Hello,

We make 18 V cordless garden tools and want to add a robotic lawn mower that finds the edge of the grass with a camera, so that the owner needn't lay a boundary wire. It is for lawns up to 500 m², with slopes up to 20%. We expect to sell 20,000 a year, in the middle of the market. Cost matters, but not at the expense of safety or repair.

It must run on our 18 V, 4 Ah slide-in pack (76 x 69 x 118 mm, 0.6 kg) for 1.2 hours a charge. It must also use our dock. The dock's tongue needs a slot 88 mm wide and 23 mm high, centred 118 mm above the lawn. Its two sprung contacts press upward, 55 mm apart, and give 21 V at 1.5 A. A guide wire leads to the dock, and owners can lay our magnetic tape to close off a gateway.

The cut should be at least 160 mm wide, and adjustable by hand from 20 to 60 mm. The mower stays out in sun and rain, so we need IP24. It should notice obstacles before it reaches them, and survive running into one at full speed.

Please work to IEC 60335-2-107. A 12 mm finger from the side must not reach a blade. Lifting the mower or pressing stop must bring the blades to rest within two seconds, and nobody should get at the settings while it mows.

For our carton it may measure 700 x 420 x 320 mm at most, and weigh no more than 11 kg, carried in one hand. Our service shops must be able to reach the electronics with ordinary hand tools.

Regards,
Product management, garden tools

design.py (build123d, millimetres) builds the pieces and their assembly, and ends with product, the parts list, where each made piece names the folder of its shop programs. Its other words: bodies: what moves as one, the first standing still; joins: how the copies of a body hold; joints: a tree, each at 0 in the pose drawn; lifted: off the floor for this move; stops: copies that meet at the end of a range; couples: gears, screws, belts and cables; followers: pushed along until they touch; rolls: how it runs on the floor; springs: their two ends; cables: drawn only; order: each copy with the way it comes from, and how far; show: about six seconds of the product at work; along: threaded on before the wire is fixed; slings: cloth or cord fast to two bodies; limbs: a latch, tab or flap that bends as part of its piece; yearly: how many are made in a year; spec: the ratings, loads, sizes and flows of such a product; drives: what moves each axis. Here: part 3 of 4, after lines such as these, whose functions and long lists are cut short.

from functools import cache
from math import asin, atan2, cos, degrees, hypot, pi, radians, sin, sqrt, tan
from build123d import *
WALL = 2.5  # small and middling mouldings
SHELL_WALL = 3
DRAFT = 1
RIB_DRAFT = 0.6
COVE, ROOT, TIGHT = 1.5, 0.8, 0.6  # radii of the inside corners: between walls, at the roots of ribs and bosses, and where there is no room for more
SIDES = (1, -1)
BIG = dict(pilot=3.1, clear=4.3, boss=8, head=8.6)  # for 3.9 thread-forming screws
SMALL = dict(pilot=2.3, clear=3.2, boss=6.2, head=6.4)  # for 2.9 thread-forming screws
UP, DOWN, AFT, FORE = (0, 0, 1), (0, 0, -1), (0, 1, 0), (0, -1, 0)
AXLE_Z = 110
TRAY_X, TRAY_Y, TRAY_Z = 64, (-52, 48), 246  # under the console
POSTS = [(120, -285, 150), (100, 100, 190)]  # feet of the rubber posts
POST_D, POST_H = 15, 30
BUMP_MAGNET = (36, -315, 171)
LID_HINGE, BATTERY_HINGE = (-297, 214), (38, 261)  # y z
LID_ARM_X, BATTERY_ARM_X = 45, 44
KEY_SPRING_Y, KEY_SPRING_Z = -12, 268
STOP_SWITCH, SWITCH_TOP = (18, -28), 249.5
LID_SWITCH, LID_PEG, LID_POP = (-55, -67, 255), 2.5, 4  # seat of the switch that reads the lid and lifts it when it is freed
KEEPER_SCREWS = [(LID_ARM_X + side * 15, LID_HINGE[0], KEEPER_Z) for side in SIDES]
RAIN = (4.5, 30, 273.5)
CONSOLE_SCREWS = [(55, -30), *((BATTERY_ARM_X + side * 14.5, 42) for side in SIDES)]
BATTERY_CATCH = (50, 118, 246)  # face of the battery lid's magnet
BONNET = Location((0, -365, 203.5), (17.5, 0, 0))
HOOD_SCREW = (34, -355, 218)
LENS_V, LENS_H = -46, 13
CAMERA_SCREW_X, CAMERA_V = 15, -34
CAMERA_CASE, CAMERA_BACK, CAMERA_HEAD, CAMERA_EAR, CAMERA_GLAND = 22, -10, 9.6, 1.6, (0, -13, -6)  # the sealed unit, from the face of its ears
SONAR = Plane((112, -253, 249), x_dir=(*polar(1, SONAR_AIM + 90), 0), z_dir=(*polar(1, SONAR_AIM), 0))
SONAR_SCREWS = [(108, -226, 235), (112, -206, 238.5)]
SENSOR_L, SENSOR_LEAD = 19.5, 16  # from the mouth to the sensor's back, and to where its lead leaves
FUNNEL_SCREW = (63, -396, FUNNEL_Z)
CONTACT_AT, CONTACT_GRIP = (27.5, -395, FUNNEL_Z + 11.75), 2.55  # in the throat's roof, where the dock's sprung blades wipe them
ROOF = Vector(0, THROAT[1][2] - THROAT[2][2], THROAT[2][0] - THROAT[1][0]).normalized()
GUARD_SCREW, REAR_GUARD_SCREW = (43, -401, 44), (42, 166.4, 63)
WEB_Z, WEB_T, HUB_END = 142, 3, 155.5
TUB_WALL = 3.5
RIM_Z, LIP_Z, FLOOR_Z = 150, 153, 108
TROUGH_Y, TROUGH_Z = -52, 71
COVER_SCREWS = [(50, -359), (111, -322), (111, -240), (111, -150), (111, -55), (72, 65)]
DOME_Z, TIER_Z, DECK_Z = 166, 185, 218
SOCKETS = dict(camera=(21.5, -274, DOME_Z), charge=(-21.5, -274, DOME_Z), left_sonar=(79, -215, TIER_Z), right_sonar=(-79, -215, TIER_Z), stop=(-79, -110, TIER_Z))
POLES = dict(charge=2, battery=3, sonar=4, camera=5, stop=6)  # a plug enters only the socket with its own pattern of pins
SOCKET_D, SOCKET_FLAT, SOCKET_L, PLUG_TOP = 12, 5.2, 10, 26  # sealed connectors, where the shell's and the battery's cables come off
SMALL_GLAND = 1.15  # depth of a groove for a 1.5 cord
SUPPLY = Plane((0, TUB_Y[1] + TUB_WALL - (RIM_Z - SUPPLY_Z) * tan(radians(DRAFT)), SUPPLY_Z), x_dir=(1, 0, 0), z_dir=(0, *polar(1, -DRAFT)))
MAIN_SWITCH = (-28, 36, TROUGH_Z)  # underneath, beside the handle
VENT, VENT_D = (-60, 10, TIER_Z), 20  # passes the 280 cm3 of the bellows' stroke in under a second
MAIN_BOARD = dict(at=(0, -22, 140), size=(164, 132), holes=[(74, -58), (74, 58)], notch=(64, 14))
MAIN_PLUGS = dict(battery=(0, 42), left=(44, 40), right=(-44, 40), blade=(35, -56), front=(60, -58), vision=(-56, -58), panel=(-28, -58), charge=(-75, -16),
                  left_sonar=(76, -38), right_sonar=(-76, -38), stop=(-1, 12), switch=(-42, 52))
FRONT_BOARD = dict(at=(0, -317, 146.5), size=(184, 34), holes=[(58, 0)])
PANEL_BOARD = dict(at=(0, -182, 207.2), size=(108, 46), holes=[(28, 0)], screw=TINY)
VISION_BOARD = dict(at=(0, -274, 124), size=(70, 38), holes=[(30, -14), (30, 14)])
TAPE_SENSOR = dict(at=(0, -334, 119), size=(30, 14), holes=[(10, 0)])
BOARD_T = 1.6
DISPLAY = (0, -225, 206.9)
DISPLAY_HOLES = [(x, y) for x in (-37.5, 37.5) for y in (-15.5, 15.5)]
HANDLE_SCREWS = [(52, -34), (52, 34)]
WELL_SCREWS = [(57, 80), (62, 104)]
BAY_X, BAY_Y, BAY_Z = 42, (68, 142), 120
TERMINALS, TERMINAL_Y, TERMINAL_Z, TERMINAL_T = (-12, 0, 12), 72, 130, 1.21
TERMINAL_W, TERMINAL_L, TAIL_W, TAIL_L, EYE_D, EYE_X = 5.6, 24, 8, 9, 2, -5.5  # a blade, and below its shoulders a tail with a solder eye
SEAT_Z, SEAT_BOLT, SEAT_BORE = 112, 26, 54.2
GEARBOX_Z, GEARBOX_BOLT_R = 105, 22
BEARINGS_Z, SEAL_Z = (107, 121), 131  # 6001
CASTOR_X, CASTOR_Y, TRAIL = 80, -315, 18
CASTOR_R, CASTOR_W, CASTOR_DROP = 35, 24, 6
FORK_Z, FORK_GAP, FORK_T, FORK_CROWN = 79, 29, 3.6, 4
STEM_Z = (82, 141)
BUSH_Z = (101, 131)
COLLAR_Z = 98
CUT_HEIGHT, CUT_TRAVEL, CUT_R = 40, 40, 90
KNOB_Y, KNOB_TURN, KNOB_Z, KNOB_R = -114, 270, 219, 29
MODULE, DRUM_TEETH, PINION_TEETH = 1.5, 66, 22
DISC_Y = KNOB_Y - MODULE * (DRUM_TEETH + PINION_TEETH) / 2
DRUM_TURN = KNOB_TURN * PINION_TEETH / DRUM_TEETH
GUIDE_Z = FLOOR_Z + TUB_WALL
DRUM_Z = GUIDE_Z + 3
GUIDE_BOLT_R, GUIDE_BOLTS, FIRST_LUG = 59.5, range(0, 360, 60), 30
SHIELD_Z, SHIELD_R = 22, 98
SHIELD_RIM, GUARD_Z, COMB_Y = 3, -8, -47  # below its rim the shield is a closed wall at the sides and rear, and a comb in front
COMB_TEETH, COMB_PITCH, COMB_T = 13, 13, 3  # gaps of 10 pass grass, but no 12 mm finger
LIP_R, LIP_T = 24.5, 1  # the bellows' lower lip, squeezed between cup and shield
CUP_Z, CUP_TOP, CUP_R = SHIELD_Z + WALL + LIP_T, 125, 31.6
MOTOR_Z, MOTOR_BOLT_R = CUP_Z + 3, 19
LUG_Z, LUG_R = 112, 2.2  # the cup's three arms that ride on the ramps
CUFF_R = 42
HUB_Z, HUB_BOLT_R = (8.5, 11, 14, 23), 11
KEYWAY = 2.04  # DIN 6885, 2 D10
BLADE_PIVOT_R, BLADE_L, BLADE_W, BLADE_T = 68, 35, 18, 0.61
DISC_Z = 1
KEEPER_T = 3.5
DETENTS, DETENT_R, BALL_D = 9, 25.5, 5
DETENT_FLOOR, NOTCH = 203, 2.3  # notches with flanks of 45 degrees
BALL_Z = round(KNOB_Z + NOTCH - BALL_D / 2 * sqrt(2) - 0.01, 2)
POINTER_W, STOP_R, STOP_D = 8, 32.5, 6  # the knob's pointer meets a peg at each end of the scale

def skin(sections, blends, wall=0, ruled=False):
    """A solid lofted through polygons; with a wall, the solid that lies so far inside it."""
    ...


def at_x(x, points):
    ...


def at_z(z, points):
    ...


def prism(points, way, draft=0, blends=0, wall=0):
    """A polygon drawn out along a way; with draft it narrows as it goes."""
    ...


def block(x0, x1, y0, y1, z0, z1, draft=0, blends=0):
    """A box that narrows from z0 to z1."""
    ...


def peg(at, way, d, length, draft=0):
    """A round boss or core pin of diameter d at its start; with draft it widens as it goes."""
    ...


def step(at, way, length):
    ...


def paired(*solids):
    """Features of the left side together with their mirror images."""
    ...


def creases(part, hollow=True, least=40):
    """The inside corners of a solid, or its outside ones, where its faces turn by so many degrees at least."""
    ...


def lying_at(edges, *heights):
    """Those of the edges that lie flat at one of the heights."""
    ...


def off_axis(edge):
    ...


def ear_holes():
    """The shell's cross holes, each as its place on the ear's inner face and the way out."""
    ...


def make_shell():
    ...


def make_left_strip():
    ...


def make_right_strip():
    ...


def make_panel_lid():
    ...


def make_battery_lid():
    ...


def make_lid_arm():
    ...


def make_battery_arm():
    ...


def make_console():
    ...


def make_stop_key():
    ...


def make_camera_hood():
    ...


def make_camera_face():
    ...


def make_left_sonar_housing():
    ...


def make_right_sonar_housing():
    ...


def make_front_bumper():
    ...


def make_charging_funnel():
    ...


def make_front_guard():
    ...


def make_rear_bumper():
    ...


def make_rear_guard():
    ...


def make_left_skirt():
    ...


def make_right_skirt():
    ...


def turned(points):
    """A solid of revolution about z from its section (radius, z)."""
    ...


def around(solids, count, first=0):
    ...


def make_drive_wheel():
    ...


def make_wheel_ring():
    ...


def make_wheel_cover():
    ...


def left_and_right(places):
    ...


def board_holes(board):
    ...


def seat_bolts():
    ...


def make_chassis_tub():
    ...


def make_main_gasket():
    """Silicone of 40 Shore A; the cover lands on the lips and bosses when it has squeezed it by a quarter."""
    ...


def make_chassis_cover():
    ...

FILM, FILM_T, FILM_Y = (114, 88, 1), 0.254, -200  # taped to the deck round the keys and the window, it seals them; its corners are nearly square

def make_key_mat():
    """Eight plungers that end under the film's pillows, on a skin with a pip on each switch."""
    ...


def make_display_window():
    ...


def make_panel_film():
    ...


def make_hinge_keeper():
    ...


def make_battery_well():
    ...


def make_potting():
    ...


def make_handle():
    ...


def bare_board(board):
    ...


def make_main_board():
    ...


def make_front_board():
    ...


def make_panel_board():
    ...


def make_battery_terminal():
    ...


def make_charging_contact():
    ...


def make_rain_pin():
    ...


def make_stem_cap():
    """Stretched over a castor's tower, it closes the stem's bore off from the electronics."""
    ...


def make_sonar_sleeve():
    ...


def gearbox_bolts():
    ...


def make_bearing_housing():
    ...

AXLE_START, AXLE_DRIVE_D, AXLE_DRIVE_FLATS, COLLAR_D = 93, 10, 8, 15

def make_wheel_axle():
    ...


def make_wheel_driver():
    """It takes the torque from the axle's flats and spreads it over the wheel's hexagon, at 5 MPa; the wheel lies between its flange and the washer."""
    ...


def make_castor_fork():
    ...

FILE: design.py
CASTOR_SEAT_D, CASTOR_SEAT_L = 21.96, 7  # bored, tight on a 608


def make_castor_wheel():
    half, r = CASTOR_W / 2, CASTOR_SEAT_D / 2
    with BuildPart() as wheel:
        with BuildSketch(Plane.XZ):
            with BuildLine():
                Polyline((CASTOR_R, 0), (9.9, 0), (10, half - CASTOR_SEAT_L), (r, half - CASTOR_SEAT_L), (r, half - 0.4), (11.4, half), (13.4, half), (13.6, 1.6), (CASTOR_R - 4.2, 1.6),
                         (CASTOR_R - 4, half), (CASTOR_R - 2, half))
                Spline((CASTOR_R - 2, half), (CASTOR_R - 0.6, half / 2), (CASTOR_R, 0))
            make_face()
        revolve(axis=Axis.Z)
        fillet(lying_at(creases(wheel.part), 1.6), COVE)
        add(around([block(13, CASTOR_R - 3.6, -1.1, 1.1, 1, half - 4, DRAFT)], 6))
        fillet(creases(wheel.part).filter_by(lambda edge: off_axis(edge) > r + 1), ROOT)
        mirror(about=Plane.XY)
    return wheel.part


CLIP_GROOVE, CLIP_T = 7, 0.9  # DIN 6799 7
STEM_CLIP_Z = BUSH_Z[1] + 1 + CASTOR_DROP
PIN_HEAD, PIN_CLIP = -(FORK_GAP / 2 + FORK_T + 0.1), FORK_GAP / 2 + FORK_T + 0.2
STEM_PROFILE = [(0, STEM_Z[0]), (3.4, STEM_Z[0]), (4, STEM_Z[0] + 1), (4, COLLAR_Z), (6, COLLAR_Z), (6, COLLAR_Z + 2), (3.97, COLLAR_Z + 2), (3.97, STEM_Z[1] - 0.5),
                (3.5, STEM_Z[1]), (0, STEM_Z[1])]
PIN_PROFILE = [(0, PIN_HEAD - 2.5), (5.5, PIN_HEAD - 2.5), (6, PIN_HEAD - 2), (6, PIN_HEAD), (3.98, PIN_HEAD), (3.98, PIN_CLIP + 2.5), (3.5, PIN_CLIP + 3), (0, PIN_CLIP + 3)]


def grooved_pin(profile, clip_z):
    with BuildPart() as pin:
        add(turned(profile))
        with BuildSketch(Plane.XY.offset(clip_z)):
            Circle(5)
            Circle(CLIP_GROOVE / 2, mode=Mode.SUBTRACT)
        extrude(amount=CLIP_T + 0.05, mode=Mode.SUBTRACT)
    return pin.part


def make_castor_stem():
    return grooved_pin(STEM_PROFILE, STEM_CLIP_Z)


def make_castor_pin():
    return grooved_pin(PIN_PROFILE, PIN_CLIP)


# ---------------------------------------------------------------- cutting unit
def gear_face(teeth, first, z, backlash=0.25):
    """Involute teeth of 20 degrees, the first of them at an angle."""
    pitch = MODULE * teeth / 2
    base, root, tip = pitch * cos(radians(20)), pitch - 1.25 * MODULE, pitch + MODULE

    def half_angle(radius):
        roll = sqrt(max((radius / base) ** 2 - 1, 0))
        return degrees((pi * MODULE / 2 - backlash / 2) / (2 * pitch) + tan(radians(20)) - radians(20) - roll + atan2(roll, 1))

    start, edges = max(base, root), []
    radii = [start + (tip - start) * t for t in (0, 0.2, 0.55, 1)]
    for k in range(teeth):
        middle = first + 360 * k / teeth
        up, down = ([Vector(*polar(r, middle + side * half_angle(r)), z) for r in radii] for side in (-1, 1))
        feet = [Vector(*polar(root, angle), z) for angle in (middle - half_angle(start), middle + half_angle(start), middle + 360 / teeth - half_angle(start))]
        edges += [Edge.make_spline(up), Edge.make_line(up[-1], down[-1]), Edge.make_spline(down), Edge.make_line(feet[1], feet[2])]
        if base > root:
            edges += [Edge.make_line(feet[0], up[0]), Edge.make_line(down[0], feet[1])]
    return Face(Wire(edges))


def make_cup_guide():
    low, top = CUT_HEIGHT + CUT_TRAVEL / 2 + CUP_Z, 188
    slot = CUT_HEIGHT - CUT_TRAVEL / 2 + LUG_Z
    with BuildPart() as guide:
        add(turned([(CUP_R + 0.8, low), (36.1, low), (36.4, GUIDE_Z), (CUFF_R - 2.2, GUIDE_Z), (CUFF_R - 2, GUIDE_Z - 9), (CUFF_R - 0.1, GUIDE_Z - 9), (CUFF_R, GUIDE_Z), (GUIDE_BOLT_R + 6, GUIDE_Z),
                    (GUIDE_BOLT_R + 6, DRUM_Z), (36.4, DRUM_Z), (35.6, top), (CUP_R + 1.85, top)]))
        centre = KNOB_Y - DISC_Y
        add([peg((0, centre, GUIDE_Z), UP, 22, 3), peg((0, centre, DRUM_Z), UP, 15, 2.9), peg((0, centre, DRUM_Z), UP, 10, 11, -RIB_DRAFT)])  # the pinion's pivot
        add([peg((*polar(GUIDE_BOLT_R, a), DRUM_Z), UP, 8, 2.8) for a in GUIDE_BOLTS])
        add([peg((*polar(GUIDE_BOLT_R, a), GUIDE_Z), UP, BIG["clear"], 6) for a in GUIDE_BOLTS] + [peg((0, centre, GUIDE_Z), UP, 6.4, 11.5, -DRAFT)], mode=Mode.SUBTRACT)
        add(around([block(28, 40, -LUG_R - 0.3, LUG_R + 0.3, slot, top + 1, -RIB_DRAFT)], 3, FIRST_LUG), mode=Mode.SUBTRACT)
    return guide.part


def make_height_drum():
    """Three ramps carry the cup. It is put in mesh with the arms at mid-ramp and the knob's pointer forward."""
    inner, outer, base, top = 43.9, 46.9, DRUM_Z + WALL, DRUM_Z + 10.4
    rise = CUT_TRAVEL / DRUM_TURN  # a degree
    middle = CUT_HEIGHT + LUG_Z + LUG_R - LUG_R * hypot(1, degrees(rise) / (inner + 0.3))

    def section(angle):
        high = middle - angle * rise
        lean, taper = Vector(*polar(0.02 * (high - top), angle - 90)), 0.015 * (high - top)
        return [Vector(*polar(inner + 0.3 - taper, angle), top - 1) + lean, Vector(*polar(outer - 0.3 + taper, angle), top - 1) + lean,
                Vector(*polar(outer - 0.3, angle), high), Vector(*polar(inner + 0.3, angle), high)]

    with BuildPart() as drum:
        extrude(gear_face(DRUM_TEETH, 90, base), amount=top - base, dir=UP)
        add(peg((0, 0, DRUM_Z), UP, 110, WALL))
        add([turned([(0, DRUM_Z), (36.7, DRUM_Z), (36.8, top), (0, top)]), turned([(39.2, base), (43.2, base), (43.4, top), (39, top)])], mode=Mode.SUBTRACT)
        add(around([skin([section(a) for a in range(-52, 57, 12)], 0)], 3, FIRST_LUG))
    return drum.part

def make_pinion_spindle():
    low, shoulder, flats = DRUM_Z + 2.9, DECK_Z - 10.3, KNOB_Z + 2
    with BuildPart() as spindle:
        extrude(gear_face(PINION_TEETH, -90 + 180 / PINION_TEETH, low), amount=7.5, dir=UP)
        add(turned([(8.2, low + 2.8), (12, low + 2.8), (12.2, low + 8), (8, low + 8)]), mode=Mode.SUBTRACT)
        add(turned([(0, low + 2), (8.1, low + 2), (7.1, shoulder), (6.05, shoulder), (5.92, flats), (4.6, flats), (4.5, flats + 10.5), (4, flats + 11), (0, flats + 11)]))
        add(paired(block(3.5, 7, -7, 7, flats, flats + 12, -RIB_DRAFT)), mode=Mode.SUBTRACT)
        add([turned([(0, low), (5.15, low), (4.2, shoulder - 3), (3.2, shoulder), (3.1, flats - 3), (0, flats - 3)]), peg((0, 0, flats + 11), DOWN, BIG["pilot"], 12, -RIB_DRAFT)], mode=Mode.SUBTRACT)
    return spindle.part


def knob_grip(wall=0):
    sections = [at_z(z, [polar(r, 60 * k + a) for k in range(6) for r, a in ((lobe, -11), (lobe, 11), (valley, 30))])
                for z, lobe, valley in ((KNOB_Z - wall, 25, 17), (KNOB_Z + 24 - wall, 18.5, 12))]
    return skin(sections, [1.5, 1.5, 4] * 6, wall, ruled=True)


def make_height_knob():
    seat_z = KNOB_Z + 13
    with BuildPart() as knob:
        add(turned([(0, KNOB_Z), (KNOB_R, KNOB_Z), (KNOB_R - 0.1, KNOB_Z + 2.8), (KNOB_R - 2, KNOB_Z + 4.2), (0, KNOB_Z + 4.2)]))
        add(block(-POINTER_W / 2, POINTER_W / 2, -STOP_R - 2.5, 3 - KNOB_R, KNOB_Z, KNOB_Z + 3.6, RIB_DRAFT, 1))
        add(knob_grip())
        add(knob_grip(2.2), mode=Mode.SUBTRACT)
        add(turned([(6.25, KNOB_Z - 0.6), (7.5, KNOB_Z - 0.6), (7.75, KNOB_Z + 23), (0, KNOB_Z + 23), (0, KNOB_Z + 2), (6.2, KNOB_Z + 2)]))  # its collar keeps the O-ring down
        socket_shape = peg((0, 0, seat_z), DOWN, 9.2, 12, RIB_DRAFT) & block(-3.55, 3.55, -7, 7, seat_z, KNOB_Z, -RIB_DRAFT)
        add([socket_shape, peg((0, 0, seat_z), UP, BIG["clear"], 3), peg((0, 0, seat_z + WALL), UP, BIG["head"], 12, DRAFT)], mode=Mode.SUBTRACT)
        notch = prism(at_x(DETENT_R - 2.4, [(-NOTCH - 1, KNOB_Z - 1), (NOTCH + 1, KNOB_Z - 1), (0, KNOB_Z + NOTCH)]), (4.8, 0, 0))
        add([notch.rotate(Axis.Z, 90 + KNOB_TURN * (k / (DETENTS - 1) - 0.5)) for k in range(DETENTS)], mode=Mode.SUBTRACT)
        add(prism(at_z(KNOB_Z + 3, [(0, -STOP_R - 2), (2.5, -KNOB_R + 4), (-2.5, -KNOB_R + 4)]), (0, 0, 2), 5))
    return knob.part


def motor_bolts():
    return [polar(MOTOR_BOLT_R, 45 + 90 * k) for k in range(4)]


def make_motor_cup():
    with BuildPart() as cup:
        gland = [(24.3, MOTOR_Z), (24.3, MOTOR_Z - SMALL_GLAND), (22.2, MOTOR_Z - SMALL_GLAND), (22.2, MOTOR_Z)]  # O-ring 45 x 1.5, round the pilot and the screws
        add(turned([(11.1, CUP_Z), (CUP_R - 0.6, CUP_Z), (CUP_R, CUP_Z + 0.6), (CUP_R + 1, CUP_TOP), (CUP_R - 1.6, CUP_TOP), (CUP_R - 2.6, MOTOR_Z), *gland, (11.1, MOTOR_Z)]))
        with BuildSketch(Plane.YZ.offset(CUP_R - 0.8)):
            with BuildLine():
                ThreePointArc((-LUG_R + 0.01, LUG_Z + LUG_R), (0, LUG_Z), (LUG_R - 0.01, LUG_Z + LUG_R))
                Polyline((LUG_R - 0.01, LUG_Z + LUG_R), (LUG_R + 0.1, CUP_TOP), (-LUG_R - 0.1, CUP_TOP), (-LUG_R + 0.01, LUG_Z + LUG_R))
            make_face()
        lug = extrude(amount=17.5, mode=Mode.PRIVATE).solid() & turned([(0, LUG_Z - 1), (47.6, LUG_Z - 1), (47.8, CUP_TOP), (0, CUP_TOP)])
        add(around([lug], 3, FIRST_LUG))
        with Locations(*[(x, y, MOTOR_Z) for x, y in motor_bolts()]):
            Hole(2.25, 3)
    return cup.part


def make_blade_shield():
    top, inner = SHIELD_Z + WALL, SHIELD_R - WALL
    with BuildPart() as comb:
        for k in range(COMB_TEETH):
            x = (k - COMB_TEETH // 2) * COMB_PITCH
            add([block(x - COMB_T / 2, x + COMB_T / 2, -110, COMB_Y, SHIELD_RIM, z, RIB_DRAFT) for z in (GUARD_Z, 11)])
        add(turned([(inner + 0.15, GUARD_Z), (SHIELD_R + 1.2, GUARD_Z), (SHIELD_R + 3, SHIELD_RIM), (SHIELD_R - 1, 10), (inner, SHIELD_RIM)]), mode=Mode.INTERSECT)
    with BuildPart() as shield:
        with BuildSketch(Plane.XZ):
            with BuildLine():
                Polyline((SHIELD_R, SHIELD_RIM), (SHIELD_R - 0.15, GUARD_Z), (inner + 0.15, GUARD_Z), (inner, SHIELD_RIM), (inner - 0.3, 9), (80, SHIELD_Z),
                         (9, SHIELD_Z), (9, CUP_Z), (LIP_R, CUP_Z),
                         (LIP_R, top), (81, top), (SHIELD_R - 0.3, 10.2), close=True)
            make_face()
        revolve(axis=Axis.Z)
        fillet(lying_at(shield.edges(), 9) + lying_at(shield.edges(), SHIELD_Z).sort_by(SortBy.LENGTH)[-1:], COVE)
        add(around([block(28, 78, -1, 1, SHIELD_Z + 1, SHIELD_Z - 4, DRAFT)], 12))
        fillet(lying_at(creases(shield.part), SHIELD_Z), ROOT)
        add(block(-110, 110, -110, COMB_Y, SHIELD_RIM, GUARD_Z - 1, -DRAFT), mode=Mode.SUBTRACT)
        add(comb.part)
        with Locations(*[(x, y, CUP_Z) for x, y in motor_bolts()]):
            Hole(2.25, CUP_Z - SHIELD_Z)
    return shield.part


def bellows_line():
    """The middle of the bellows' wall, from the rim of its lower lip to its cuff."""
    low, high, r = CUT_HEIGHT + CUP_Z - LIP_T, GUIDE_Z, CUFF_R + 0.6
    folds = [(r + 9 * (k % 2), low + 4 + (high - low - 15) * k / 8) for k in range(9)]
    return [(r, low), *folds, (r, high - 9.5), (r, high)]


def make_bellows():
    """EPDM of 50 Shore A with folds 0.8 thick: at the lowest cut it holds back 2.3 N of the cutter's 8."""
    line = bellows_line()
    (rim, low), hole = line[0], 0.98 * LIP_R
    inside, outside = [0.7, 0.7, *[1] * 7, 0.7, 0.7, 0.7], [0.7, 1.3, *[1] * 7, 1.3, 0.7, 0.7]
    with BuildPart() as bellows:
        add(turned([(r - t, z) for (r, z), t in zip(line, inside)] + [(r + t, z) for (r, z), t in zip(line, outside)][::-1]))
        add(turned([(hole, low), (rim, low), (rim, low + 1.2 * LIP_T), (hole, low + 1.2 * LIP_T)]))
    return bellows.part


def hub_bolts():
    return [polar(HUB_BOLT_R, 30 + 120 * k) for k in range(3)]


HUB_PROFILE = [(6.6, HUB_Z[0]), (7, HUB_Z[0] + 0.4), (7, HUB_Z[1]), (15.5, HUB_Z[1]), (15.5, HUB_Z[2] + 2), (7.5, HUB_Z[2] + 2), (7.5, HUB_Z[3] - 0.5), (7, HUB_Z[3])]


def make_blade_hub():
    with BuildPart() as hub:
        add(turned([(4, HUB_Z[0]), *HUB_PROFILE, (4, HUB_Z[3])]))
        add(block(0, 5, -KEYWAY / 2, KEYWAY / 2, HUB_Z[0], HUB_Z[3]), mode=Mode.SUBTRACT)
        with Locations(*[(x, y, HUB_Z[3]) for x, y in hub_bolts()]):
            Hole(2)  # M4
    return hub.part


def blade_pivots():
    return [polar(BLADE_PIVOT_R, 90 + 120 * k) for k in range(3)]


def make_blade_disc():
    low = DISC_Z
    with BuildPart() as disc:
        with BuildSketch(Plane.XZ):
            with BuildLine():
                Polyline((7.05, HUB_Z[0]), (16.5, HUB_Z[0]), (20.3, low), (78, low), (77.9, low + 6), (75.7, low + 6), (75.5, low + 3), (22.5, low + 3), (18.6, HUB_Z[1] + 0.4), (16.5, HUB_Z[1] + 0.4),
                         (16, HUB_Z[1]), (7.05, HUB_Z[1]), close=True)
            make_face()
        revolve(axis=Axis.Z)
        fillet(creases(disc.part).filter_by(lambda edge: off_axis(edge) > 16.2), COVE)
        add([peg((x, y, low + 10), DOWN, 10.5, 8, DRAFT) for x, y in blade_pivots()])
        add([peg((x, y, low), UP, 5, 8) for x, y in blade_pivots()] + [peg((x, y, HUB_Z[0]), UP, 4.5, 3) for x, y in hub_bolts()], mode=Mode.SUBTRACT)
    return disc.part


BLADE_TIP = round(sqrt(CUT_R ** 2 - (BLADE_W / 2) ** 2) - BLADE_PIVOT_R, 1)
BLADE_HOLE, BLADE_BEVEL, BLADE_CORNER = 6.3, 20, 0.8


def make_blade():
    run = BLADE_T / tan(radians(BLADE_BEVEL))
    with BuildPart() as blade:
        with BuildSketch(Plane.YZ.offset(BLADE_TIP - BLADE_L)):
            Polygon((-BLADE_W / 2, 0), (BLADE_W / 2, 0), (BLADE_W / 2 - run, BLADE_T), (-BLADE_W / 2 + run, BLADE_T), align=None)
        extrude(amount=BLADE_L)
        with BuildSketch():
            with Locations((BLADE_TIP - BLADE_L / 2, 0)):
                RectangleRounded(BLADE_L, BLADE_W, BLADE_CORNER)
        extrude(amount=BLADE_T, mode=Mode.INTERSECT)
        Hole(BLADE_HOLE / 2)
    return blade.part


BLADE_SCREW = dict(head=10, height=3, shoulder=6, length=5.5, socket=2.5)  # M4
RELIEF = (3.2, 0.8)  # diameter and width, under its shoulder


def make_blade_screw():
    r, height, end = BLADE_SCREW["head"] / 2, BLADE_SCREW["height"], DISC_Z + BLADE_SCREW["length"]
    with BuildPart() as screw:
        add(turned([(0, -height), (r - 2, -height), (r, -1), (r, 0), (BLADE_SCREW["shoulder"] / 2, 0), (BLADE_SCREW["shoulder"] / 2, DISC_Z), (RELIEF[0] / 2, DISC_Z), (RELIEF[0] / 2, DISC_Z + RELIEF[1]), (2, DISC_Z + RELIEF[1]),
                    (2, end), (0, end)]))
        with BuildSketch(Plane.XY.offset(-height)):
            RegularPolygon(BLADE_SCREW["socket"] / 2, 6, major_radius=False)
        extrude(amount=2, mode=Mode.SUBTRACT)
    return screw.part


KEY_SPRING = dict(wire=0.7, outer=8, active_coils=8, free_length=29, fitted_length=KEY_SPRING_Z - TRAY_Z)
DETENT_SPRING = dict(wire=0.7, outer=4.8, active_coils=9, free_length=16.6, fitted_length=round(BALL_Z - 1.83 - DETENT_FLOOR, 2))


def coil_spring(spring):
    with BuildPart() as coil:
        with BuildSketch():
            Circle(spring["outer"] / 2)
            Circle(spring["outer"] / 2 - spring["wire"], mode=Mode.SUBTRACT)
        extrude(amount=spring["fitted_length"])
    return coil.part


def make_key_spring():
    return coil_spring(KEY_SPRING)


def make_detent_spring():
    return coil_spring(DETENT_SPRING)


# ---------------------------------------------------------------- bought parts
SCREW_HEADS = {2.2: (4.2, 1.8), 2.9: (5.5, 2.4), 3.9: (7.4, 3.2), 4: (8, 3.1)}  # diameter and height
BEARINGS = {6001: (12, 17.1, 17.7, 28, 8), 608: (8, 12.5, 13.1, 22, 7)}  # both diameters of each ring, and the width
GEARMOTOR_END, GEARMOTOR_FLANGE = 16, 97
BLADE_MOTOR_D, BLADE_MOTOR_L = 52, 55
BUFFER_PLATE = 1.5
PACK_X, PACK_Y, PACK_TOP = 38, (69, 73.8, 78, 138), 238
PACK_LATCH = 4.5
BUTTON_TRAVEL, SWITCH_L, LID_SWITCH_L, RECEPTACLE_L = 2, 18, 12, 10
NUT_M4, LUG_T, LUG_L = 3.2, 0.8, 14
TIE_W, TIE_T = 3.6, 1.2


def ring(bore, outside, low, high):
    with BuildPart() as part:
        with BuildSketch(Plane.XY.offset(low)):
            Circle(outside / 2)
            if bore:
                Circle(bore / 2, mode=Mode.SUBTRACT)
        extrude(amount=high - low)
    return part.part


def make_screw(d, length):
    """A pan head screw with a cross recess: M4, or thread-forming with a point."""
    head, height = SCREW_HEADS[d]
    tip, point = (1.55, 0.5) if d == 4 else (0.1 * d, 0.8 * d)
    with BuildPart() as screw:
        add(turned([(0, -length), (tip, -length), (d / 2, point - length), (d / 2, 0), (head / 2, 0), (head / 2, 0.5 * height), (0.32 * head, height), (0, height)]))
        with BuildSketch(Plane.XY.offset(height)):
            Rectangle(0.55 * head, 0.12 * head)
            Rectangle(0.12 * head, 0.55 * head)
        extrude(amount=-0.55 * height, mode=Mode.SUBTRACT)
    return screw.part


def make_lock_nut():
    with BuildPart() as nut:
        with BuildSketch():
            RegularPolygon(6.5, 6, major_radius=False)
        extrude(amount=6.8)
        add(turned([(0, 6.8), (6.1, 6.8), (6.1, 8.3), (5.2, 9.2), (0, 9.2)]))
        Hole(4)
    return nut.part


def make_e_clip():
    with BuildPart() as clip:
        with BuildSketch():
            Circle(CLIP_GROOVE)
            Circle(CLIP_GROOVE / 2, mode=Mode.SUBTRACT)
            Rectangle(8, 6, align=(Align.MIN, Align.CENTER), mode=Mode.SUBTRACT)
        extrude(amount=CLIP_T)
    return clip.part


def make_inner_ring(number):
    bore, outside, _, _, width = BEARINGS[number]
    return ring(bore, outside, 0, width)


def make_outer_ring(number):
    _, _, bore, outside, width = BEARINGS[number]
    return ring(bore, outside, 0, width)


def make_o_ring(bore, cord):
    with BuildPart() as seal:
        Torus((bore + cord) / 2, cord / 2)
    return seal.part


def make_ball():
    with BuildPart() as ball:
        Sphere(BALL_D / 2)
    return ball.part


def make_shaft_seal():
    r = 5.8  # the lips, as moulded
    with BuildPart() as seal:
        add(turned([(10.65, 0), (11, 0.7), (11, 6.3), (10.65, 7), (9.8, 7), (9.6, 2), (8.1, 2), (8.1, 3.9), (8.7, 4.6), (8.1, 6.6), (7.6, 6.6), (r, 5), (7.4, 2), (7.4, 1.3),
                    (r, 0.7), (r, 0.3), (7.5, 0)]))
    return seal.part


def make_flanged_bush():
    with BuildPart() as bush:
        add(turned([(4, -9), (4.55, -9), (5, -8.2), (5, 0), (7.5, 0), (7.5, 1), (4.3, 1), (4, 0.7)]))
    return bush.part


def make_vent():
    r = VENT_D / 2
    with BuildPart() as vent:
        add(turned([(r - 1.5, -TUB_WALL - 2), (r - 0.4, -TUB_WALL - 2), (r + 0.35, -TUB_WALL - 0.3), (r - 0.02, -TUB_WALL), (r - 0.02, 0), (r + 3, 0), (r + 3, 7), (r + 2, 8), (0, 8),
                    (0, 6.5), (r + 1.5, 6.5), (r + 1.5, 2), (0, 2), (0, 0.5), (r - 1.5, 0.5)]))
        add(around([block(r - 2, r + 4, -6, 6, 2.5, 6)], 4), mode=Mode.SUBTRACT)
    return vent.part


def make_cable_tie():
    r = CUFF_R + 1.1  # drawn tight, into the cuff
    with BuildPart() as tie:
        add(ring(2 * r, 2 * (r + TIE_T), 0, TIE_W))
        add(block(r + 0.3, r + 4.5, -2.8, 2.8, 0, TIE_W))
    return tie.part


def make_parallel_key():
    with BuildPart() as key:
        with BuildSketch():
            SlotOverall(10, 2)
        extrude(amount=2)
    return key.part


def make_buffer_foot():
    with BuildPart() as plate:
        add(turned([(2, 0), (POST_D / 2 - 0.3, 0), (POST_D / 2 - 0.3, BUFFER_PLATE), (3.1, BUFFER_PLATE), (3.1, 7), (0, 7), (0, 6), (2, 6)]))
    return plate.part


def make_buffer_rubber():
    with BuildPart() as rubber:
        add(turned([(3.1, BUFFER_PLATE), (POST_D / 2, BUFFER_PLATE), (POST_D / 2, POST_H - BUFFER_PLATE), (0, POST_H - BUFFER_PLATE), (0, 7), (3.1, 7)]))
    return rubber.part


def make_buffer_stud():
    with BuildPart() as plate:
        add(turned([(0, POST_H - BUFFER_PLATE), (POST_D / 2 - 0.3, POST_H - BUFFER_PLATE), (POST_D / 2 - 0.3, POST_H), (2, POST_H), (2, POST_H + 7), (1.5, POST_H + 7.5), (0, POST_H + 7.5)]))
    return plate.part


def make_gearmotor():
    """Hall board, motor and three planetary stages in one can, with a flange and a pilot at the output."""
    with BuildPart() as case:
        add(turned([(0, GEARMOTOR_END), (18, GEARMOTOR_END), (19, GEARMOTOR_END + 1), (19, GEARMOTOR_END + 8), (20.7, GEARMOTOR_END + 8), (20.7, 60), (21, 60), (21, GEARMOTOR_FLANGE),
                    (26, GEARMOTOR_FLANGE), (26, GEARBOX_Z), (13.98, GEARBOX_Z), (13.98, BEARINGS_Z[0]), (10, BEARINGS_Z[0]), (10, GEARBOX_Z), (8.05, GEARBOX_Z),
                    (8.05, AXLE_START - 3), (0, AXLE_START - 3)]))
        with Locations(*[(x, y, GEARBOX_Z) for x, y in gearbox_bolts()]):
            Hole(2, 7.5)
    return case.part


def make_gearmotor_output():
    with BuildPart() as output:
        add(ring(0, 16, AXLE_START - 3, GEARBOX_Z - 0.3))
        with BuildSketch(Plane.XY.offset(AXLE_START - 0.5)):
            Circle(AXLE_DRIVE_D / 2 + 0.03)
            Rectangle(AXLE_DRIVE_FLATS + 0.06, 12, mode=Mode.INTERSECT)
        extrude(amount=15, mode=Mode.SUBTRACT)
    return output.part


def make_blade_motor():
    top, r = MOTOR_Z + BLADE_MOTOR_L, BLADE_MOTOR_D / 2
    with BuildPart() as case:
        add(turned([(5.05, CUP_Z), (11, CUP_Z), (11, MOTOR_Z), (r, MOTOR_Z), (r, top - 3), (r - 3, top), (0, top), (0, top - 6), (5.05, top - 6)]))
        with Locations(*[Location((x, y, MOTOR_Z), (180, 0, 0)) for x, y in motor_bolts()]):
            Hole(2, 8)
    return case.part


def key_seat():
    """Where the parallel key lies in the blade motor's shaft."""
    return Plane((2.8, 0, (HUB_Z[0] + HUB_Z[3]) / 2 + 1), x_dir=UP, z_dir=(1, 0, 0))


def make_blade_rotor():
    end, top = HUB_Z[0] + 0.5, MOTOR_Z + BLADE_MOTOR_L - 6
    with BuildPart() as shaft:
        add(turned([(2, end), (3.6, end), (3.99, end + 0.4), (3.99, HUB_Z[3]), (5, HUB_Z[3]), (5, top), (0, top), (0, end + 11), (2, end + 11)]))
        with BuildSketch(key_seat()):
            SlotOverall(10, 2)
        extrude(amount=2, mode=Mode.SUBTRACT)
    return shaft.part


def make_battery():
    head, neck, front, rear = PACK_Y
    with BuildPart() as pack:
        with BuildSketch(Plane.XY.offset(BAY_Z)):
            with Locations((0, (front + rear) / 2)):
                RectangleRounded(2 * PACK_X, rear - front, 8)
        extrude(amount=PACK_TOP - BAY_Z)
        chamfer(pack.edges().group_by(Axis.Z)[-1], 4)
        add([block(-26, 26, head, neck, TERMINAL_Z + 5, PACK_TOP - 6), block(-21, 21, neck, front, TERMINAL_Z + 5, PACK_TOP - 6)])
        add(prism(at_x(-8, [(head, 216), (head - PACK_LATCH, 222), (head - PACK_LATCH, 223.7), (head, 223.7)]), (16, 0, 0)))  # sprung latch
        add([block(x - TERMINAL_T / 2, x + TERMINAL_T / 2, head - 1, TERMINAL_Y + 3.3, TERMINAL_Z, TERMINAL_Z + TERMINAL_L + 2) for x in TERMINALS], mode=Mode.SUBTRACT)
    return pack.part


def make_display():
    with BuildPart() as module:
        add([block(-40, 40, -18, 18, -1.6, 0), block(-35.65, 35.65, -12.15, 12.15, 0, 7.6), peg((16, -2, -1.6), DOWN, 16, 2), peg((-16, -2, -1.6), DOWN, 16, 2)])
        add(block(-32.25, 32.25, -8, 8, 7.1, 7.6), mode=Mode.SUBTRACT)
        with Locations(*DISPLAY_HOLES):
            Hole(1.25)
    return module.part


def make_vision_module():
    with BuildPart() as module:
        add(bare_board(VISION_BOARD))
        add([block(-14, 14, -12, 12, BOARD_T, 6), block(17, 26, -7, 7, BOARD_T, 7), block(-26, -17, -7, 7, BOARD_T, 7)])  # processor and two sockets
        add([block(x - 0.6, x + 0.6, -12, 12, 6, 14) for x in range(-12, 13, 4)])  # heat sink
    return module.part


def make_camera():
    """A closed case round the board and an M12 lens, whose 14 mm head looks along z; the lead is potted into its gland."""
    half = CAMERA_CASE / 2
    with BuildPart() as camera:
        add([block(-half, half, -half, half, CAMERA_BACK, 3, 0, 3), block(-19, 19, -4, 4, -CAMERA_EAR, 0, 0, 3), peg((0, 0, 3), UP, 14, CAMERA_HEAD - 3), peg(CAMERA_GLAND, AFT, 6, 3)])
        with Locations((CAMERA_SCREW_X, 0), (-CAMERA_SCREW_X, 0)):
            Hole(SMALL["clear"] / 2)
    return camera.part


def make_camera_glass():
    """The lens's front element, sealed into its head."""
    with BuildPart() as glass:
        add(turned([(0, 0), (4.7, 0), (4.7, 1.4), (3, 2), (0, 2.2)]))
    return glass.part


def make_transducer():
    """A closed can, with its transformer, driver and receiver potted behind it."""
    with BuildPart() as can:
        add(turned([(0, -SENSOR_L), (7.2, -SENSOR_L), (8, 1 - SENSOR_L), (8, -1.5), (0, -1.5)]))
    return can.part


def make_switch_body(length=SWITCH_L, flange=14, sunk=1.1 + BUTTON_TRAVEL):
    with BuildPart() as switch:
        add(turned([(0, -length), (5, -length), (5, -10), (6, -10), (6, 0), (flange / 2, 0), (flange / 2, 0.7), (flange / 2 - 0.8, 1.5), (4.6, 1.5), (4.6, -sunk), (0, -sunk)]))
        add(tabs(-length))
    return switch.part


def tabs(z, thickness=0.5):
    return [block(x - thickness / 2, x + thickness / 2, -1.4, 1.4, z, z - 5) for x in (-2.5, 2.5)]


def make_tab_housing():
    with BuildPart() as housing:
        add(block(-4.8, 4.8, -2.5, 2.5, 0, -RECEPTACLE_L, 0, 1))
        add(tabs(0, 0.46), mode=Mode.SUBTRACT)
    return housing.part


def make_pin_receptacle():
    with BuildPart() as receptacle:
        add(turned([(0, -RECEPTACLE_L), (1.5, -RECEPTACLE_L), (2.3, -6), (2.3, 0), (1.48, 0), (1.48, -5), (0, -5)]))
    return receptacle.part


def hex_nut(flats, bore, height):
    with BuildPart() as nut:
        with BuildSketch():
            RegularPolygon(flats / 2, 6, major_radius=False)
            Circle(bore / 2, mode=Mode.SUBTRACT)
        extrude(amount=height)
    return nut.part


def make_panel_socket(poles):
    with BuildPart() as body:
        add(turned([(0, -SOCKET_L), (SOCKET_D / 2 - 0.5, -SOCKET_L), (SOCKET_D / 2, 0.5 - SOCKET_L), (SOCKET_D / 2, 0), (9, 0), (9, 2), (5, 2), (5, 9), (0, 9)]))
        add(block(SOCKET_FLAT, 9, -9, 9, 0, -SOCKET_L), mode=Mode.SUBTRACT)
        with Locations((0, 0, 9)):
            with PolarLocations(2.6, poles):
                Hole(0.6, 5)
    return body.part


def make_lead_plug():
    with BuildPart() as body:
        add(turned([(5, 2.5), (7, 2.5), (7, 13), (6, 14), (5.5, 20), (3.5, PLUG_TOP), (0, PLUG_TOP), (0, 9), (5, 9)]))
    return body.part


def make_ring_terminal():
    with BuildPart() as lug:
        add([peg((0, 0, 0), UP, 8, LUG_T), block(0, 9, -1.5, 1.5, 0, LUG_T), peg((8, 0, LUG_T / 2), (1, 0, 0), 3.4, LUG_L - 8)])
        Hole(2.15)
    return lug.part


def make_tape_sensor():
    with BuildPart() as module:
        add(bare_board(TAPE_SENSOR))
        add([block(-4.5, 4.5, -2, 2, BOARD_T, 5.5), block(-1.5, 1.5, -6.4, -3.4, BOARD_T, 2.6)])  # socket and chip
    return module.part


# ---------------------------------------------------------------- assembly
def screwed(at, way, sunk=0):
    """The place of a screw that is driven along a way; its head bears so far before the point."""
    return Plane(step(at, way, -sunk), z_dir=Vector(way) * -1).location


def across(x, y, z):
    """The place of a piece whose own axis lies across the mower."""
    return Plane((x, y, z), x_dir=AFT, z_dir=(1, 0, 0)).location


FLIP = Rot(180, 0, 0)
DRIVES = [Rot(0, 0, turn) * across(0, 0, AXLE_Z) for turn in (0, 180)]
CASTORS = [Pos(side * CASTOR_X, CASTOR_Y) for side in SIDES]
CASTOR_AXLES = [castor * across(0, TRAIL, CASTOR_R) for castor in CASTORS]
CASTOR_BEARINGS = [axle * flip * Pos(0, 0, CASTOR_W / 2 - 7) for axle in CASTOR_AXLES for flip in (Pos(), FLIP)]
GUIDE, SPINDLE, CUTTER = Pos(0, DISC_Y), Pos(0, KNOB_Y), Pos(0, DISC_Y, CUT_HEIGHT)
GUIDE_BOSSES = [GUIDE * Pos(*polar(GUIDE_BOLT_R, angle), DRUM_Z + 2.8) for angle in GUIDE_BOLTS]
BLADES = [CUTTER * Pos(x, y) * Rot(0, 0, degrees(atan2(y, x))) for x, y in blade_pivots()]
SONARS = [Plane(Vector(side * SONAR.origin.X, SONAR.origin.Y, SONAR.origin.Z), z_dir=(side * SONAR.z_dir.X, SONAR.z_dir.Y, 0)).location for side in SIDES]
CAMERA = BONNET * Plane((0, CAMERA_V, LENS_H), x_dir=(1, 0, 0), z_dir=FORE).location
CONTACTS = [Plane(at, x_dir=(0, ROOF.Z, -ROOF.Y), z_dir=-ROOF).location for at in left_and_right([CONTACT_AT])]
SHELL_POSTS = [Pos(at) for at in left_and_right(POSTS)]
SEATS = {**{name: Pos(at) for name, at in SOCKETS.items()}, "battery": SUPPLY.location}
SONAR_SEATS = [SEATS["left_sonar"], SEATS["right_sonar"]]
STOP_SEAT, LID_SEAT, MAIN_SEAT = Pos(*STOP_SWITCH, TRAY_Z), Pos(LID_SWITCH), Pos(MAIN_SWITCH) * FLIP
SWITCH_NUTS = [STOP_SEAT * Pos(0, 0, -SHELL_WALL), LID_SEAT * Pos(0, 0, -SHELL_WALL), MAIN_SEAT * Pos(0, 0, -TUB_WALL)]
SWITCH_BACKS = [STOP_SEAT * Pos(0, 0, -SWITCH_L), LID_SEAT * Pos(0, 0, -LID_SWITCH_L), MAIN_SEAT * Pos(0, 0, -SWITCH_L)]
RAIN_RECEPTACLES = [(x, y, z - 5) for x, y, z in left_and_right([RAIN])]
DETENT = (0, KNOB_Y + DETENT_R)

if __name__ == "__main__":
    wheel, wheel_ring, wheel_cover, axle, housing = make_drive_wheel(), make_wheel_ring(), make_wheel_cover(), make_wheel_axle(), make_bearing_housing()
    gearmotor, output, shaft_seal, lock_nut = make_gearmotor(), make_gearmotor_output(), make_shaft_seal(), make_lock_nut()
    fork, stem, castor_wheel, castor_pin, bush, e_clip = make_castor_fork(), make_castor_stem(), make_castor_wheel(), make_castor_pin(), make_flanged_bush(), make_e_clip()
    inner_6001, outer_6001, inner_608, outer_608 = make_inner_ring(6001), make_outer_ring(6001), make_inner_ring(608), make_outer_ring(608)
    blade, blade_screw, stem_cap = make_blade(), make_blade_screw(), make_stem_cap()
    sonar_socket, lead_plug, small_ring, panel_nut = make_panel_socket(POLES["sonar"]), make_lead_plug(), make_o_ring(12, 1.5), hex_nut(14, 12, 3)
    wheel_driver, tab_housing, receptacle = make_wheel_driver(), make_tab_housing(), make_pin_receptacle()
    m4_nut, ring_terminal, sealing_washer = hex_nut(7, 4, NUT_M4), make_ring_terminal(), ring(4, 8, 0, 1)
    lid_arm, battery_arm, sleeve, transducer = make_lid_arm(), make_battery_arm(), make_sonar_sleeve(), make_transducer()
    terminal, contact, rain_pin = make_battery_terminal(), make_charging_contact(), make_rain_pin()
    buffer_foot, buffer_rubber, buffer_stud = make_buffer_foot(), make_buffer_rubber(), make_buffer_stud()
    seat_ring, spacer, wheel_washer, large_washer = make_o_ring(54, 2), ring(8.2, 12, 0, 2.3), ring(8.4, 24, 0, 2), ring(4.3, 12, 0, 1)
    middle_spacer = ring(8.2, 12, 7 - CASTOR_W / 2, CASTOR_W / 2 - 7)
    magnet, bump_magnet, long_insert, short_insert = ring(0, 6, 0, 3), ring(0, 10, 0, 5), ring(4, 5, -8, 0), ring(4, 5, -6, 0)
    big_13, big_16 = make_screw(3.9, 13), make_screw(3.9, 16)
    small_9, small_13, tiny = make_screw(2.9, 9.5), make_screw(2.9, 13), make_screw(2.2, 6.5)
    m4_8, m4_10, m4_12, m4_16 = (make_screw(4, length) for length in (8, 10, 12, 16))
    assembly = Compound(children=[
        Location() * make_chassis_tub(),  # Chassis tub-1
        Location() * make_main_gasket(),  # Main gasket-1
        Location() * make_chassis_cover(),  # Chassis cover-1
        *[screwed((x, y, LIP_Z), DOWN, 3) * big_13 for x, y in left_and_right(COVER_SCREWS)],  # Cover screw
        SEATS["camera"] * make_panel_socket(POLES["camera"]),  # Camera socket-1
        SEATS["charge"] * make_panel_socket(POLES["charge"]),  # Charge socket-1
        *[place * sonar_socket for place in SONAR_SEATS],  # Sonar socket
        SEATS["stop"] * make_panel_socket(POLES["stop"]),  # Stop socket-1
        SEATS["battery"] * make_panel_socket(POLES["battery"]),  # Battery socket-1
        *[place * Pos(0, 0, -SMALL_GLAND / 2) * small_ring for place in SEATS.values()],  # Socket O-ring
        *[place * Pos(0, 0, -TUB_WALL) * FLIP * panel_nut for place in SEATS.values()],  # Socket nut
        SEATS["camera"] * lead_plug,  # Camera plug-1
        SEATS["charge"] * lead_plug,  # Charge plug-1
        *[place * lead_plug for place in SONAR_SEATS],  # Sonar plug
        SEATS["stop"] * lead_plug,  # Stop plug-1
        SEATS["battery"] * lead_plug,  # Battery plug-1
        MAIN_SEAT * make_switch_body(flange=18),  # Main switch-1
        MAIN_SEAT * ring(0, 9, -1, SWITCH_TOP - TRAY_Z),  # Main button-1
        MAIN_SEAT * Pos(0, 0, -SMALL_GLAND / 2) * small_ring,  # Switch O-ring-1
        Pos(VENT) * make_vent(),  # Vent-1
        Pos(step(VENT, DOWN, SMALL_GLAND / 2)) * make_o_ring(VENT_D, 1.5),  # Vent O-ring-1
        Location() * make_handle(),  # Handle-1
        *[screwed((x, y, TROUGH_Z), UP, 3) * big_13 for x, y in left_and_right(HANDLE_SCREWS)],  # Handle screw
        Location() * make_battery_well(),  # Battery well-1
        *[screwed((x, y, RIM_Z), DOWN, 3) * big_13 for x, y in left_and_right(WELL_SCREWS)],  # Well screw
        *[Plane((x + TERMINAL_T / 2, TERMINAL_Y, TERMINAL_Z), x_dir=UP, z_dir=(-1, 0, 0)).location * terminal for x in TERMINALS],  # Battery terminal
        Location() * make_potting(),  # Potting-1
        Location() * make_battery(),  # Battery-1
        Pos(step(BATTERY_CATCH, DOWN, 3.8)) * magnet,  # Well magnet-1
        Pos(MAIN_BOARD["at"]) * make_main_board(),  # Main board-1
        Pos(FRONT_BOARD["at"]) * make_front_board(),  # Front board-1
        Pos(VISION_BOARD["at"]) * make_vision_module(),  # Vision module-1
        Pos(TAPE_SENSOR["at"]) * make_tape_sensor(),  # Tape sensor-1
        *[screwed(at, DOWN, BOARD_T) * small_9 for board in (MAIN_BOARD, FRONT_BOARD, VISION_BOARD, TAPE_SENSOR) for at in board_holes(board)],  # Board screw
        Pos(PANEL_BOARD["at"]) * make_panel_board(),  # Panel board-1
        *[screwed(at, UP) * tiny for at in board_holes(PANEL_BOARD)],  # Panel screw
        Location() * make_key_mat(),  # Key mat-1
        Pos(DISPLAY) * make_display(),  # Display-1
        *[Pos(DISPLAY) * screwed((x, y, 0), UP, 1.6) * tiny for x, y in DISPLAY_HOLES],  # Display screw
        Pos(0, DISPLAY[1], DECK_Z - 1) * make_display_window(),  # Display window-1
        Pos(0, FILM_Y, DECK_Z) * make_panel_film(),  # Panel film-1
        *[drive * gearmotor for drive in DRIVES],  # Gearmotor
        *[drive * output for drive in DRIVES],  # Gearmotor output
        *[drive * housing for drive in DRIVES],  # Bearing housing
        *[drive * Pos(x, y, SEAT_Z + 3) * sealing_washer for drive in DRIVES for x, y in gearbox_bolts()],  # Sealing washer
        *[drive * Pos(x, y, SEAT_Z + 4) * m4_16 for drive in DRIVES for x, y in gearbox_bolts()],  # Gearmotor screw
        *[drive * Pos(y, z - AXLE_Z, SEAT_Z + 3) * big_13 for drive in DRIVES for y, z in seat_bolts()],  # Drive screw
        *[drive * Pos(0, 0, SEAT_Z - 1.4) * seat_ring for drive in DRIVES],  # Drive O-ring
        *[drive * Pos(0, 0, z) * inner_6001 for drive in DRIVES for z in BEARINGS_Z],  # Axle inner ring
        *[drive * Pos(0, 0, z) * outer_6001 for drive in DRIVES for z in BEARINGS_Z],  # Axle outer ring
        *[drive * Pos(0, 0, SEAL_Z + 7) * FLIP * shaft_seal for drive in DRIVES],  # Shaft seal
        *[drive * axle for drive in DRIVES],  # Wheel axle
        *[drive * wheel for drive in DRIVES],  # Drive wheel
        *[drive * wheel_driver for drive in DRIVES],  # Wheel driver
        *[drive * Pos(0, 0, HUB_END) * wheel_washer for drive in DRIVES],  # Wheel washer
        *[drive * Pos(0, 0, HUB_END + 2) * lock_nut for drive in DRIVES],  # Wheel nut
        *[drive * wheel_ring for drive in DRIVES],  # Wheel ring
        *[drive * wheel_cover for drive in DRIVES],  # Wheel cover
        *[castor * Pos(0, 0, z) * flip * bush for castor in CASTORS for z, flip in zip(BUSH_Z, (FLIP, Pos()))],  # Castor bush
        *[castor * stem for castor in CASTORS],  # Castor stem
        *[castor * Pos(0, 0, STEM_CLIP_Z) * Rot(0, 0, -90) * e_clip for castor in CASTORS],  # Stem clip
        *[castor * Pos(0, 0, STEM_Z[1]) * magnet for castor in CASTORS],  # Lift magnet
        *[castor * stem_cap for castor in CASTORS],  # Stem cap
        *[castor * fork for castor in CASTORS],  # Castor fork
        *[place * castor_pin for place in CASTOR_AXLES],  # Castor pin
        *[place * Pos(0, 0, PIN_CLIP) * e_clip for place in CASTOR_AXLES],  # Pin clip
        *[place * castor_wheel for place in CASTOR_AXLES],  # Castor wheel
        *[place * inner_608 for place in CASTOR_BEARINGS],  # Castor inner ring
        *[place * outer_608 for place in CASTOR_BEARINGS],  # Castor outer ring
        *[place * middle_spacer for place in CASTOR_AXLES],  # Bearing spacer
        *[place * Pos(0, 0, 7) * spacer for place in CASTOR_BEARINGS],  # Castor spacer
        GUIDE * Pos(0, 0, GUIDE_Z - 0.75) * make_o_ring(98, 2),  # Guide O-ring-1
        GUIDE * make_cup_guide(),  # Cup guide-1
        GUIDE * make_height_drum(),  # Height drum-1
        *[place * large_washer for place in GUIDE_BOSSES],  # Drum washer
        *[place * Pos(0, 0, 1) * big_16 for place in GUIDE_BOSSES],  # Guide screw
        SPINDLE * make_pinion_spindle(),  # Pinion spindle-1
        SPINDLE * Pos(0, 0, DECK_Z - 1.2) * small_ring,  # Spindle O-ring-1
        SPINDLE * make_height_knob(),  # Height knob-1
        SPINDLE * Pos(0, 0, KNOB_Z + 13 + WALL) * big_13,  # Knob screw-1
        Pos(*DETENT, DETENT_FLOOR) * make_detent_spring(),  # Detent spring-1
        Pos(*DETENT, BALL_Z) * make_ball(),  # Detent ball-1
        CUTTER * make_motor_cup(),  # Motor cup-1
        CUTTER * Pos(0, 0, MOTOR_Z - SMALL_GLAND / 2) * make_o_ring(45, 1.5),  # Motor O-ring-1

        CUTTER * make_blade_motor(),  # Blade motor-1
        CUTTER * make_blade_rotor(),  # Blade rotor-1
        CUTTER * key_seat().location * make_parallel_key(),  # Hub key-1
        CUTTER * make_blade_shield(),  # Blade shield-1
        *[CUTTER * screwed((x, y, SHIELD_Z), UP) * m4_12 for x, y in motor_bolts()],  # Motor screw
        GUIDE * make_bellows(),  # Bellows-1
        GUIDE * Pos(0, 0, GUIDE_Z - 8.5) * make_cable_tie(),  # Bellows tie-1
        CUTTER * make_blade_hub(),  # Blade hub-1
        CUTTER * Pos(0, 0, HUB_Z[0] - 1) * large_washer,  # Hub washer-1
        CUTTER * screwed((0, 0, HUB_Z[0]), UP, 1) * m4_10,  # Hub screw-1
        CUTTER * make_blade_disc(),  # Blade disc-1
        *[CUTTER * screwed((x, y, HUB_Z[0]), UP) * m4_8 for x, y in hub_bolts()],  # Disc screw
        *[place * Pos(0, 0, DISC_Z) * FLIP * short_insert for place in BLADES],  # Disc insert
        *[place * blade for place in BLADES],  # Blade
        *[place * blade_screw for place in BLADES],  # Blade screw
        *[place * buffer_foot for place in SHELL_POSTS],  # Post foot
        *[place * buffer_rubber for place in SHELL_POSTS],  # Post rubber
        *[place * buffer_stud for place in SHELL_POSTS],  # Post stud
        *[place * screwed((0, 0, 0), UP, 3) * m4_8 for place in SHELL_POSTS],  # Post screw
        *[place * Pos(0, 0, POST_H) * FLIP * long_insert for place in SHELL_POSTS],  # Shell insert
        Location() * make_shell(),  # Shell-1
        Location() * make_left_strip(),  # Left strip-1
        Location() * make_right_strip(),  # Right strip-1
        *[Pos(at) * bump_magnet for at in left_and_right([BUMP_MAGNET])],  # Bump magnet
        Location() * make_left_skirt(),  # Left skirt-1
        Location() * make_right_skirt(),  # Right skirt-1
        Location() * make_front_bumper(),  # Front bumper-1
        Location() * make_rear_bumper(),  # Rear bumper-1
        *[screwed(at, way) * big_13 for at, way in ear_holes()],  # Shell screw
        Location() * make_front_guard(),  # Front guard-1
        *[screwed(at, FORE, WALL) * big_13 for at in left_and_right([GUARD_SCREW])],  # Front guard screw
        Location() * make_rear_guard(),  # Rear guard-1
        *[screwed(at, AFT, WALL) * small_9 for at in left_and_right([REAR_GUARD_SCREW])],  # Rear guard screw
        Location() * make_charging_funnel(),  # Charging funnel-1
        *[screwed(at, FORE, WALL) * big_13 for at in left_and_right([FUNNEL_SCREW])],  # Funnel screw
        *[place * contact for place in CONTACTS],  # Charging contact
        *[place * Pos(0, 0, -CONTACT_GRIP - k * (NUT_M4 + LUG_T)) * FLIP * m4_nut for k in (0, 1) for place in CONTACTS],  # Contact nut
        *[place * Pos(0, 0, -CONTACT_GRIP - NUT_M4 - LUG_T) * ring_terminal for place in CONTACTS],  # Ring terminal
        Location() * make_camera_hood(),  # Camera hood-1
        *[screwed(at, DOWN, 2) * small_9 for at in left_and_right([HOOD_SCREW])],  # Hood screw
        BONNET * make_camera_face(),  # Camera face-1
        CAMERA * make_camera(),  # Camera-1
        CAMERA * Pos(0, 0, CAMERA_HEAD) * make_camera_glass(),  # Camera glass-1
        *[CAMERA * screwed((side * CAMERA_SCREW_X, 0, 0), UP, CAMERA_EAR) * small_9 for side in SIDES],  # Camera screw
        Location() * make_left_sonar_housing(),  # Left sonar housing-1
        Location() * make_right_sonar_housing(),  # Right sonar housing-1
        *[place * sleeve for place in SONARS],  # Sonar sleeve
        *[place * transducer for place in SONARS],  # Transducer
        *[screwed(at, UP, WALL) * small_13 for at in left_and_right(SONAR_SCREWS)],  # Sonar screw
        Location() * make_console(),  # Console-1
        *[screwed((x, y, TRAY_Z), UP, SHELL_WALL) * big_13 for x, y in left_and_right(CONSOLE_SCREWS)],  # Console screw
        *[Pos(x, y, z - 1) * rain_pin for x, y, z in left_and_right([RAIN])],  # Rain pin
        Location() * make_stop_key(),  # Stop key-1
        Pos(0, KEY_SPRING_Y, TRAY_Z) * make_key_spring(),  # Key spring-1
        *[Pos(at) * receptacle for at in RAIN_RECEPTACLES],  # Pin receptacle
        STOP_SEAT * make_switch_body(),  # Stop switch-1
        STOP_SEAT * ring(0, 9, -1, SWITCH_TOP - TRAY_Z),  # Switch button-1
        LID_SEAT * make_switch_body(LID_SWITCH_L, sunk=LID_POP + 3.6),  # Lid switch-1
        LID_SEAT * ring(0, 9, -LID_POP - 3, LID_PEG),  # Lid button-1
        *[place * FLIP * panel_nut for place in SWITCH_NUTS],  # Switch nut
        *[place * tab_housing for place in SWITCH_BACKS],  # Tab housing
        Location() * make_panel_lid(),  # Panel lid-1
        *[across(side * LID_ARM_X, *LID_HINGE) * lid_arm for side in SIDES],  # Lid arm
        Location() * make_hinge_keeper(),  # Hinge keeper-1
        *[screwed(at, UP, KEEPER_T) * small_9 for at in left_and_right(KEEPER_SCREWS)],  # Keeper screw
        Location() * make_battery_lid(),  # Battery lid-1
        *[across(side * BATTERY_ARM_X, *BATTERY_HINGE) * battery_arm for side in SIDES],  # Battery arm
        Pos(BATTERY_CATCH) * magnet,  # Lid magnet-1
    ])


# ---------------------------------------------------------------- product
RED, BLACK, GREY, SMOKE = "#d2141e plastic", "#17171a plastic", "#3a3a3e plastic", "#1c181b plastic"
LEFT, RIGHT = (1, 0, 0), (-1, 0, 0)


def made(material, finish, *names, **words):
    return {name: {"folder": name.lower().replace(" ", "_"), "material": material, "finish": finish, **words} for name in names}


def bought(what, *names, **words):
    return {name: {"bought": what, **words} for name in names}


def copies(name, *numbers):
    return [f"{name}-{k}" for k in numbers]


def each(name, count):
    return copies(name, *range(1, count + 1))


def numbered(k, *names):
    return [f"{name}-{k}" for name in names]


def thread(male, d, pitch, start, end):
    return {"male": male, "d": d, "pitch": pitch, "from": list(start), "to": list(end)}


def put(names, way=None, travel=25, **words):
    return {"put": [names] if isinstance(names, str) else names, **({"from": list(way), "travel": travel} if way else {}), **words}


def group(name, way, travel, *steps):
    """Built aside, then put in as one."""
    return [{"group": name, "steps": list(steps)}, put("@" + name, way, travel)]


def hinge(name, on, at, axis, **words):
    return {"name": name, "type": "hinge", "on": on, "moves": name, "at": list(at), "axis": list(axis), **words}


def slide(name, on, at, axis, travel, **words):
    return {**hinge(name, on, at, axis, range=travel, **words), "type": "slide"}


def station(body, at, way):
    return [body, [round(v, 1) for v in at], [round(v, 3) for v in Vector(way).normalized()]]


def lead(d, *corners, finish="black rubber"):
    """A cable along straight runs, with each corner rounded to three and a half diameters."""
    corners = [Vector(p) for p in corners]
    ways = [(b - a).normalized() for a, b in zip(corners, corners[1:])]
    stations = [(corners[0], ways[0])]
    for corner, before, after in zip(corners[1:], ways, ways[1:]):
        run = 3.5 * d * tan(radians(before.get_angle(after) / 2))
        stations += [(corner - before * run, before), (corner + after * run, after)]
    stations.append((corners[-1], ways[-1]))
    return {"d": d, "finish": finish, "through": [station("frame", at, way) for at, way in stations]}


def plug(name, over, aside=0):
    """The last two corners of a cable that drops onto a socket of the main board."""
    (x, y), (x0, y0, z) = MAIN_PLUGS[name], MAIN_BOARD["at"]
    return (x0 + x + aside, y0 + y, over), (x0 + x + aside, y0 + y, z + BOARD_T + 2)


def above(name, over, aside=0):
    """The last two corners of a cable that drops into its plug on the chassis cover."""
    x, y, z = SOCKETS[name]
    return (x + aside, y, over), (x + aside, y, z + PLUG_TOP)


def below(name, under, aside=0):
    """The first two corners of a cable that hangs from a socket of the chassis cover."""
    x, y, z = SOCKETS[name]
    return (x + aside, y, z - SOCKET_L), (x + aside, y, under)


def blade_cable():
    """It lies in a loose turn on the motor, which opens and closes with the cutting height."""
    top, r = CUT_HEIGHT + MOTOR_Z + BLADE_MOTOR_L, 18
    turn = [station("cutting height", Vector(*polar(r, 90 * k), top + 16 + 3 * k) + Vector(0, DISC_Y), (*polar(1, 90 * k + 90), 0.12)) for k in range(4)]
    cable = lead(4.5, (r, DISC_Y + 24, 199), *plug("blade", 199))
    cable["through"][:0] = [station("cutting height", (r - 3, DISC_Y - 16, top), UP), *turn, station("frame", (r, DISC_Y + 2, 182), (0, 0.5, 0.9))]
    return cable
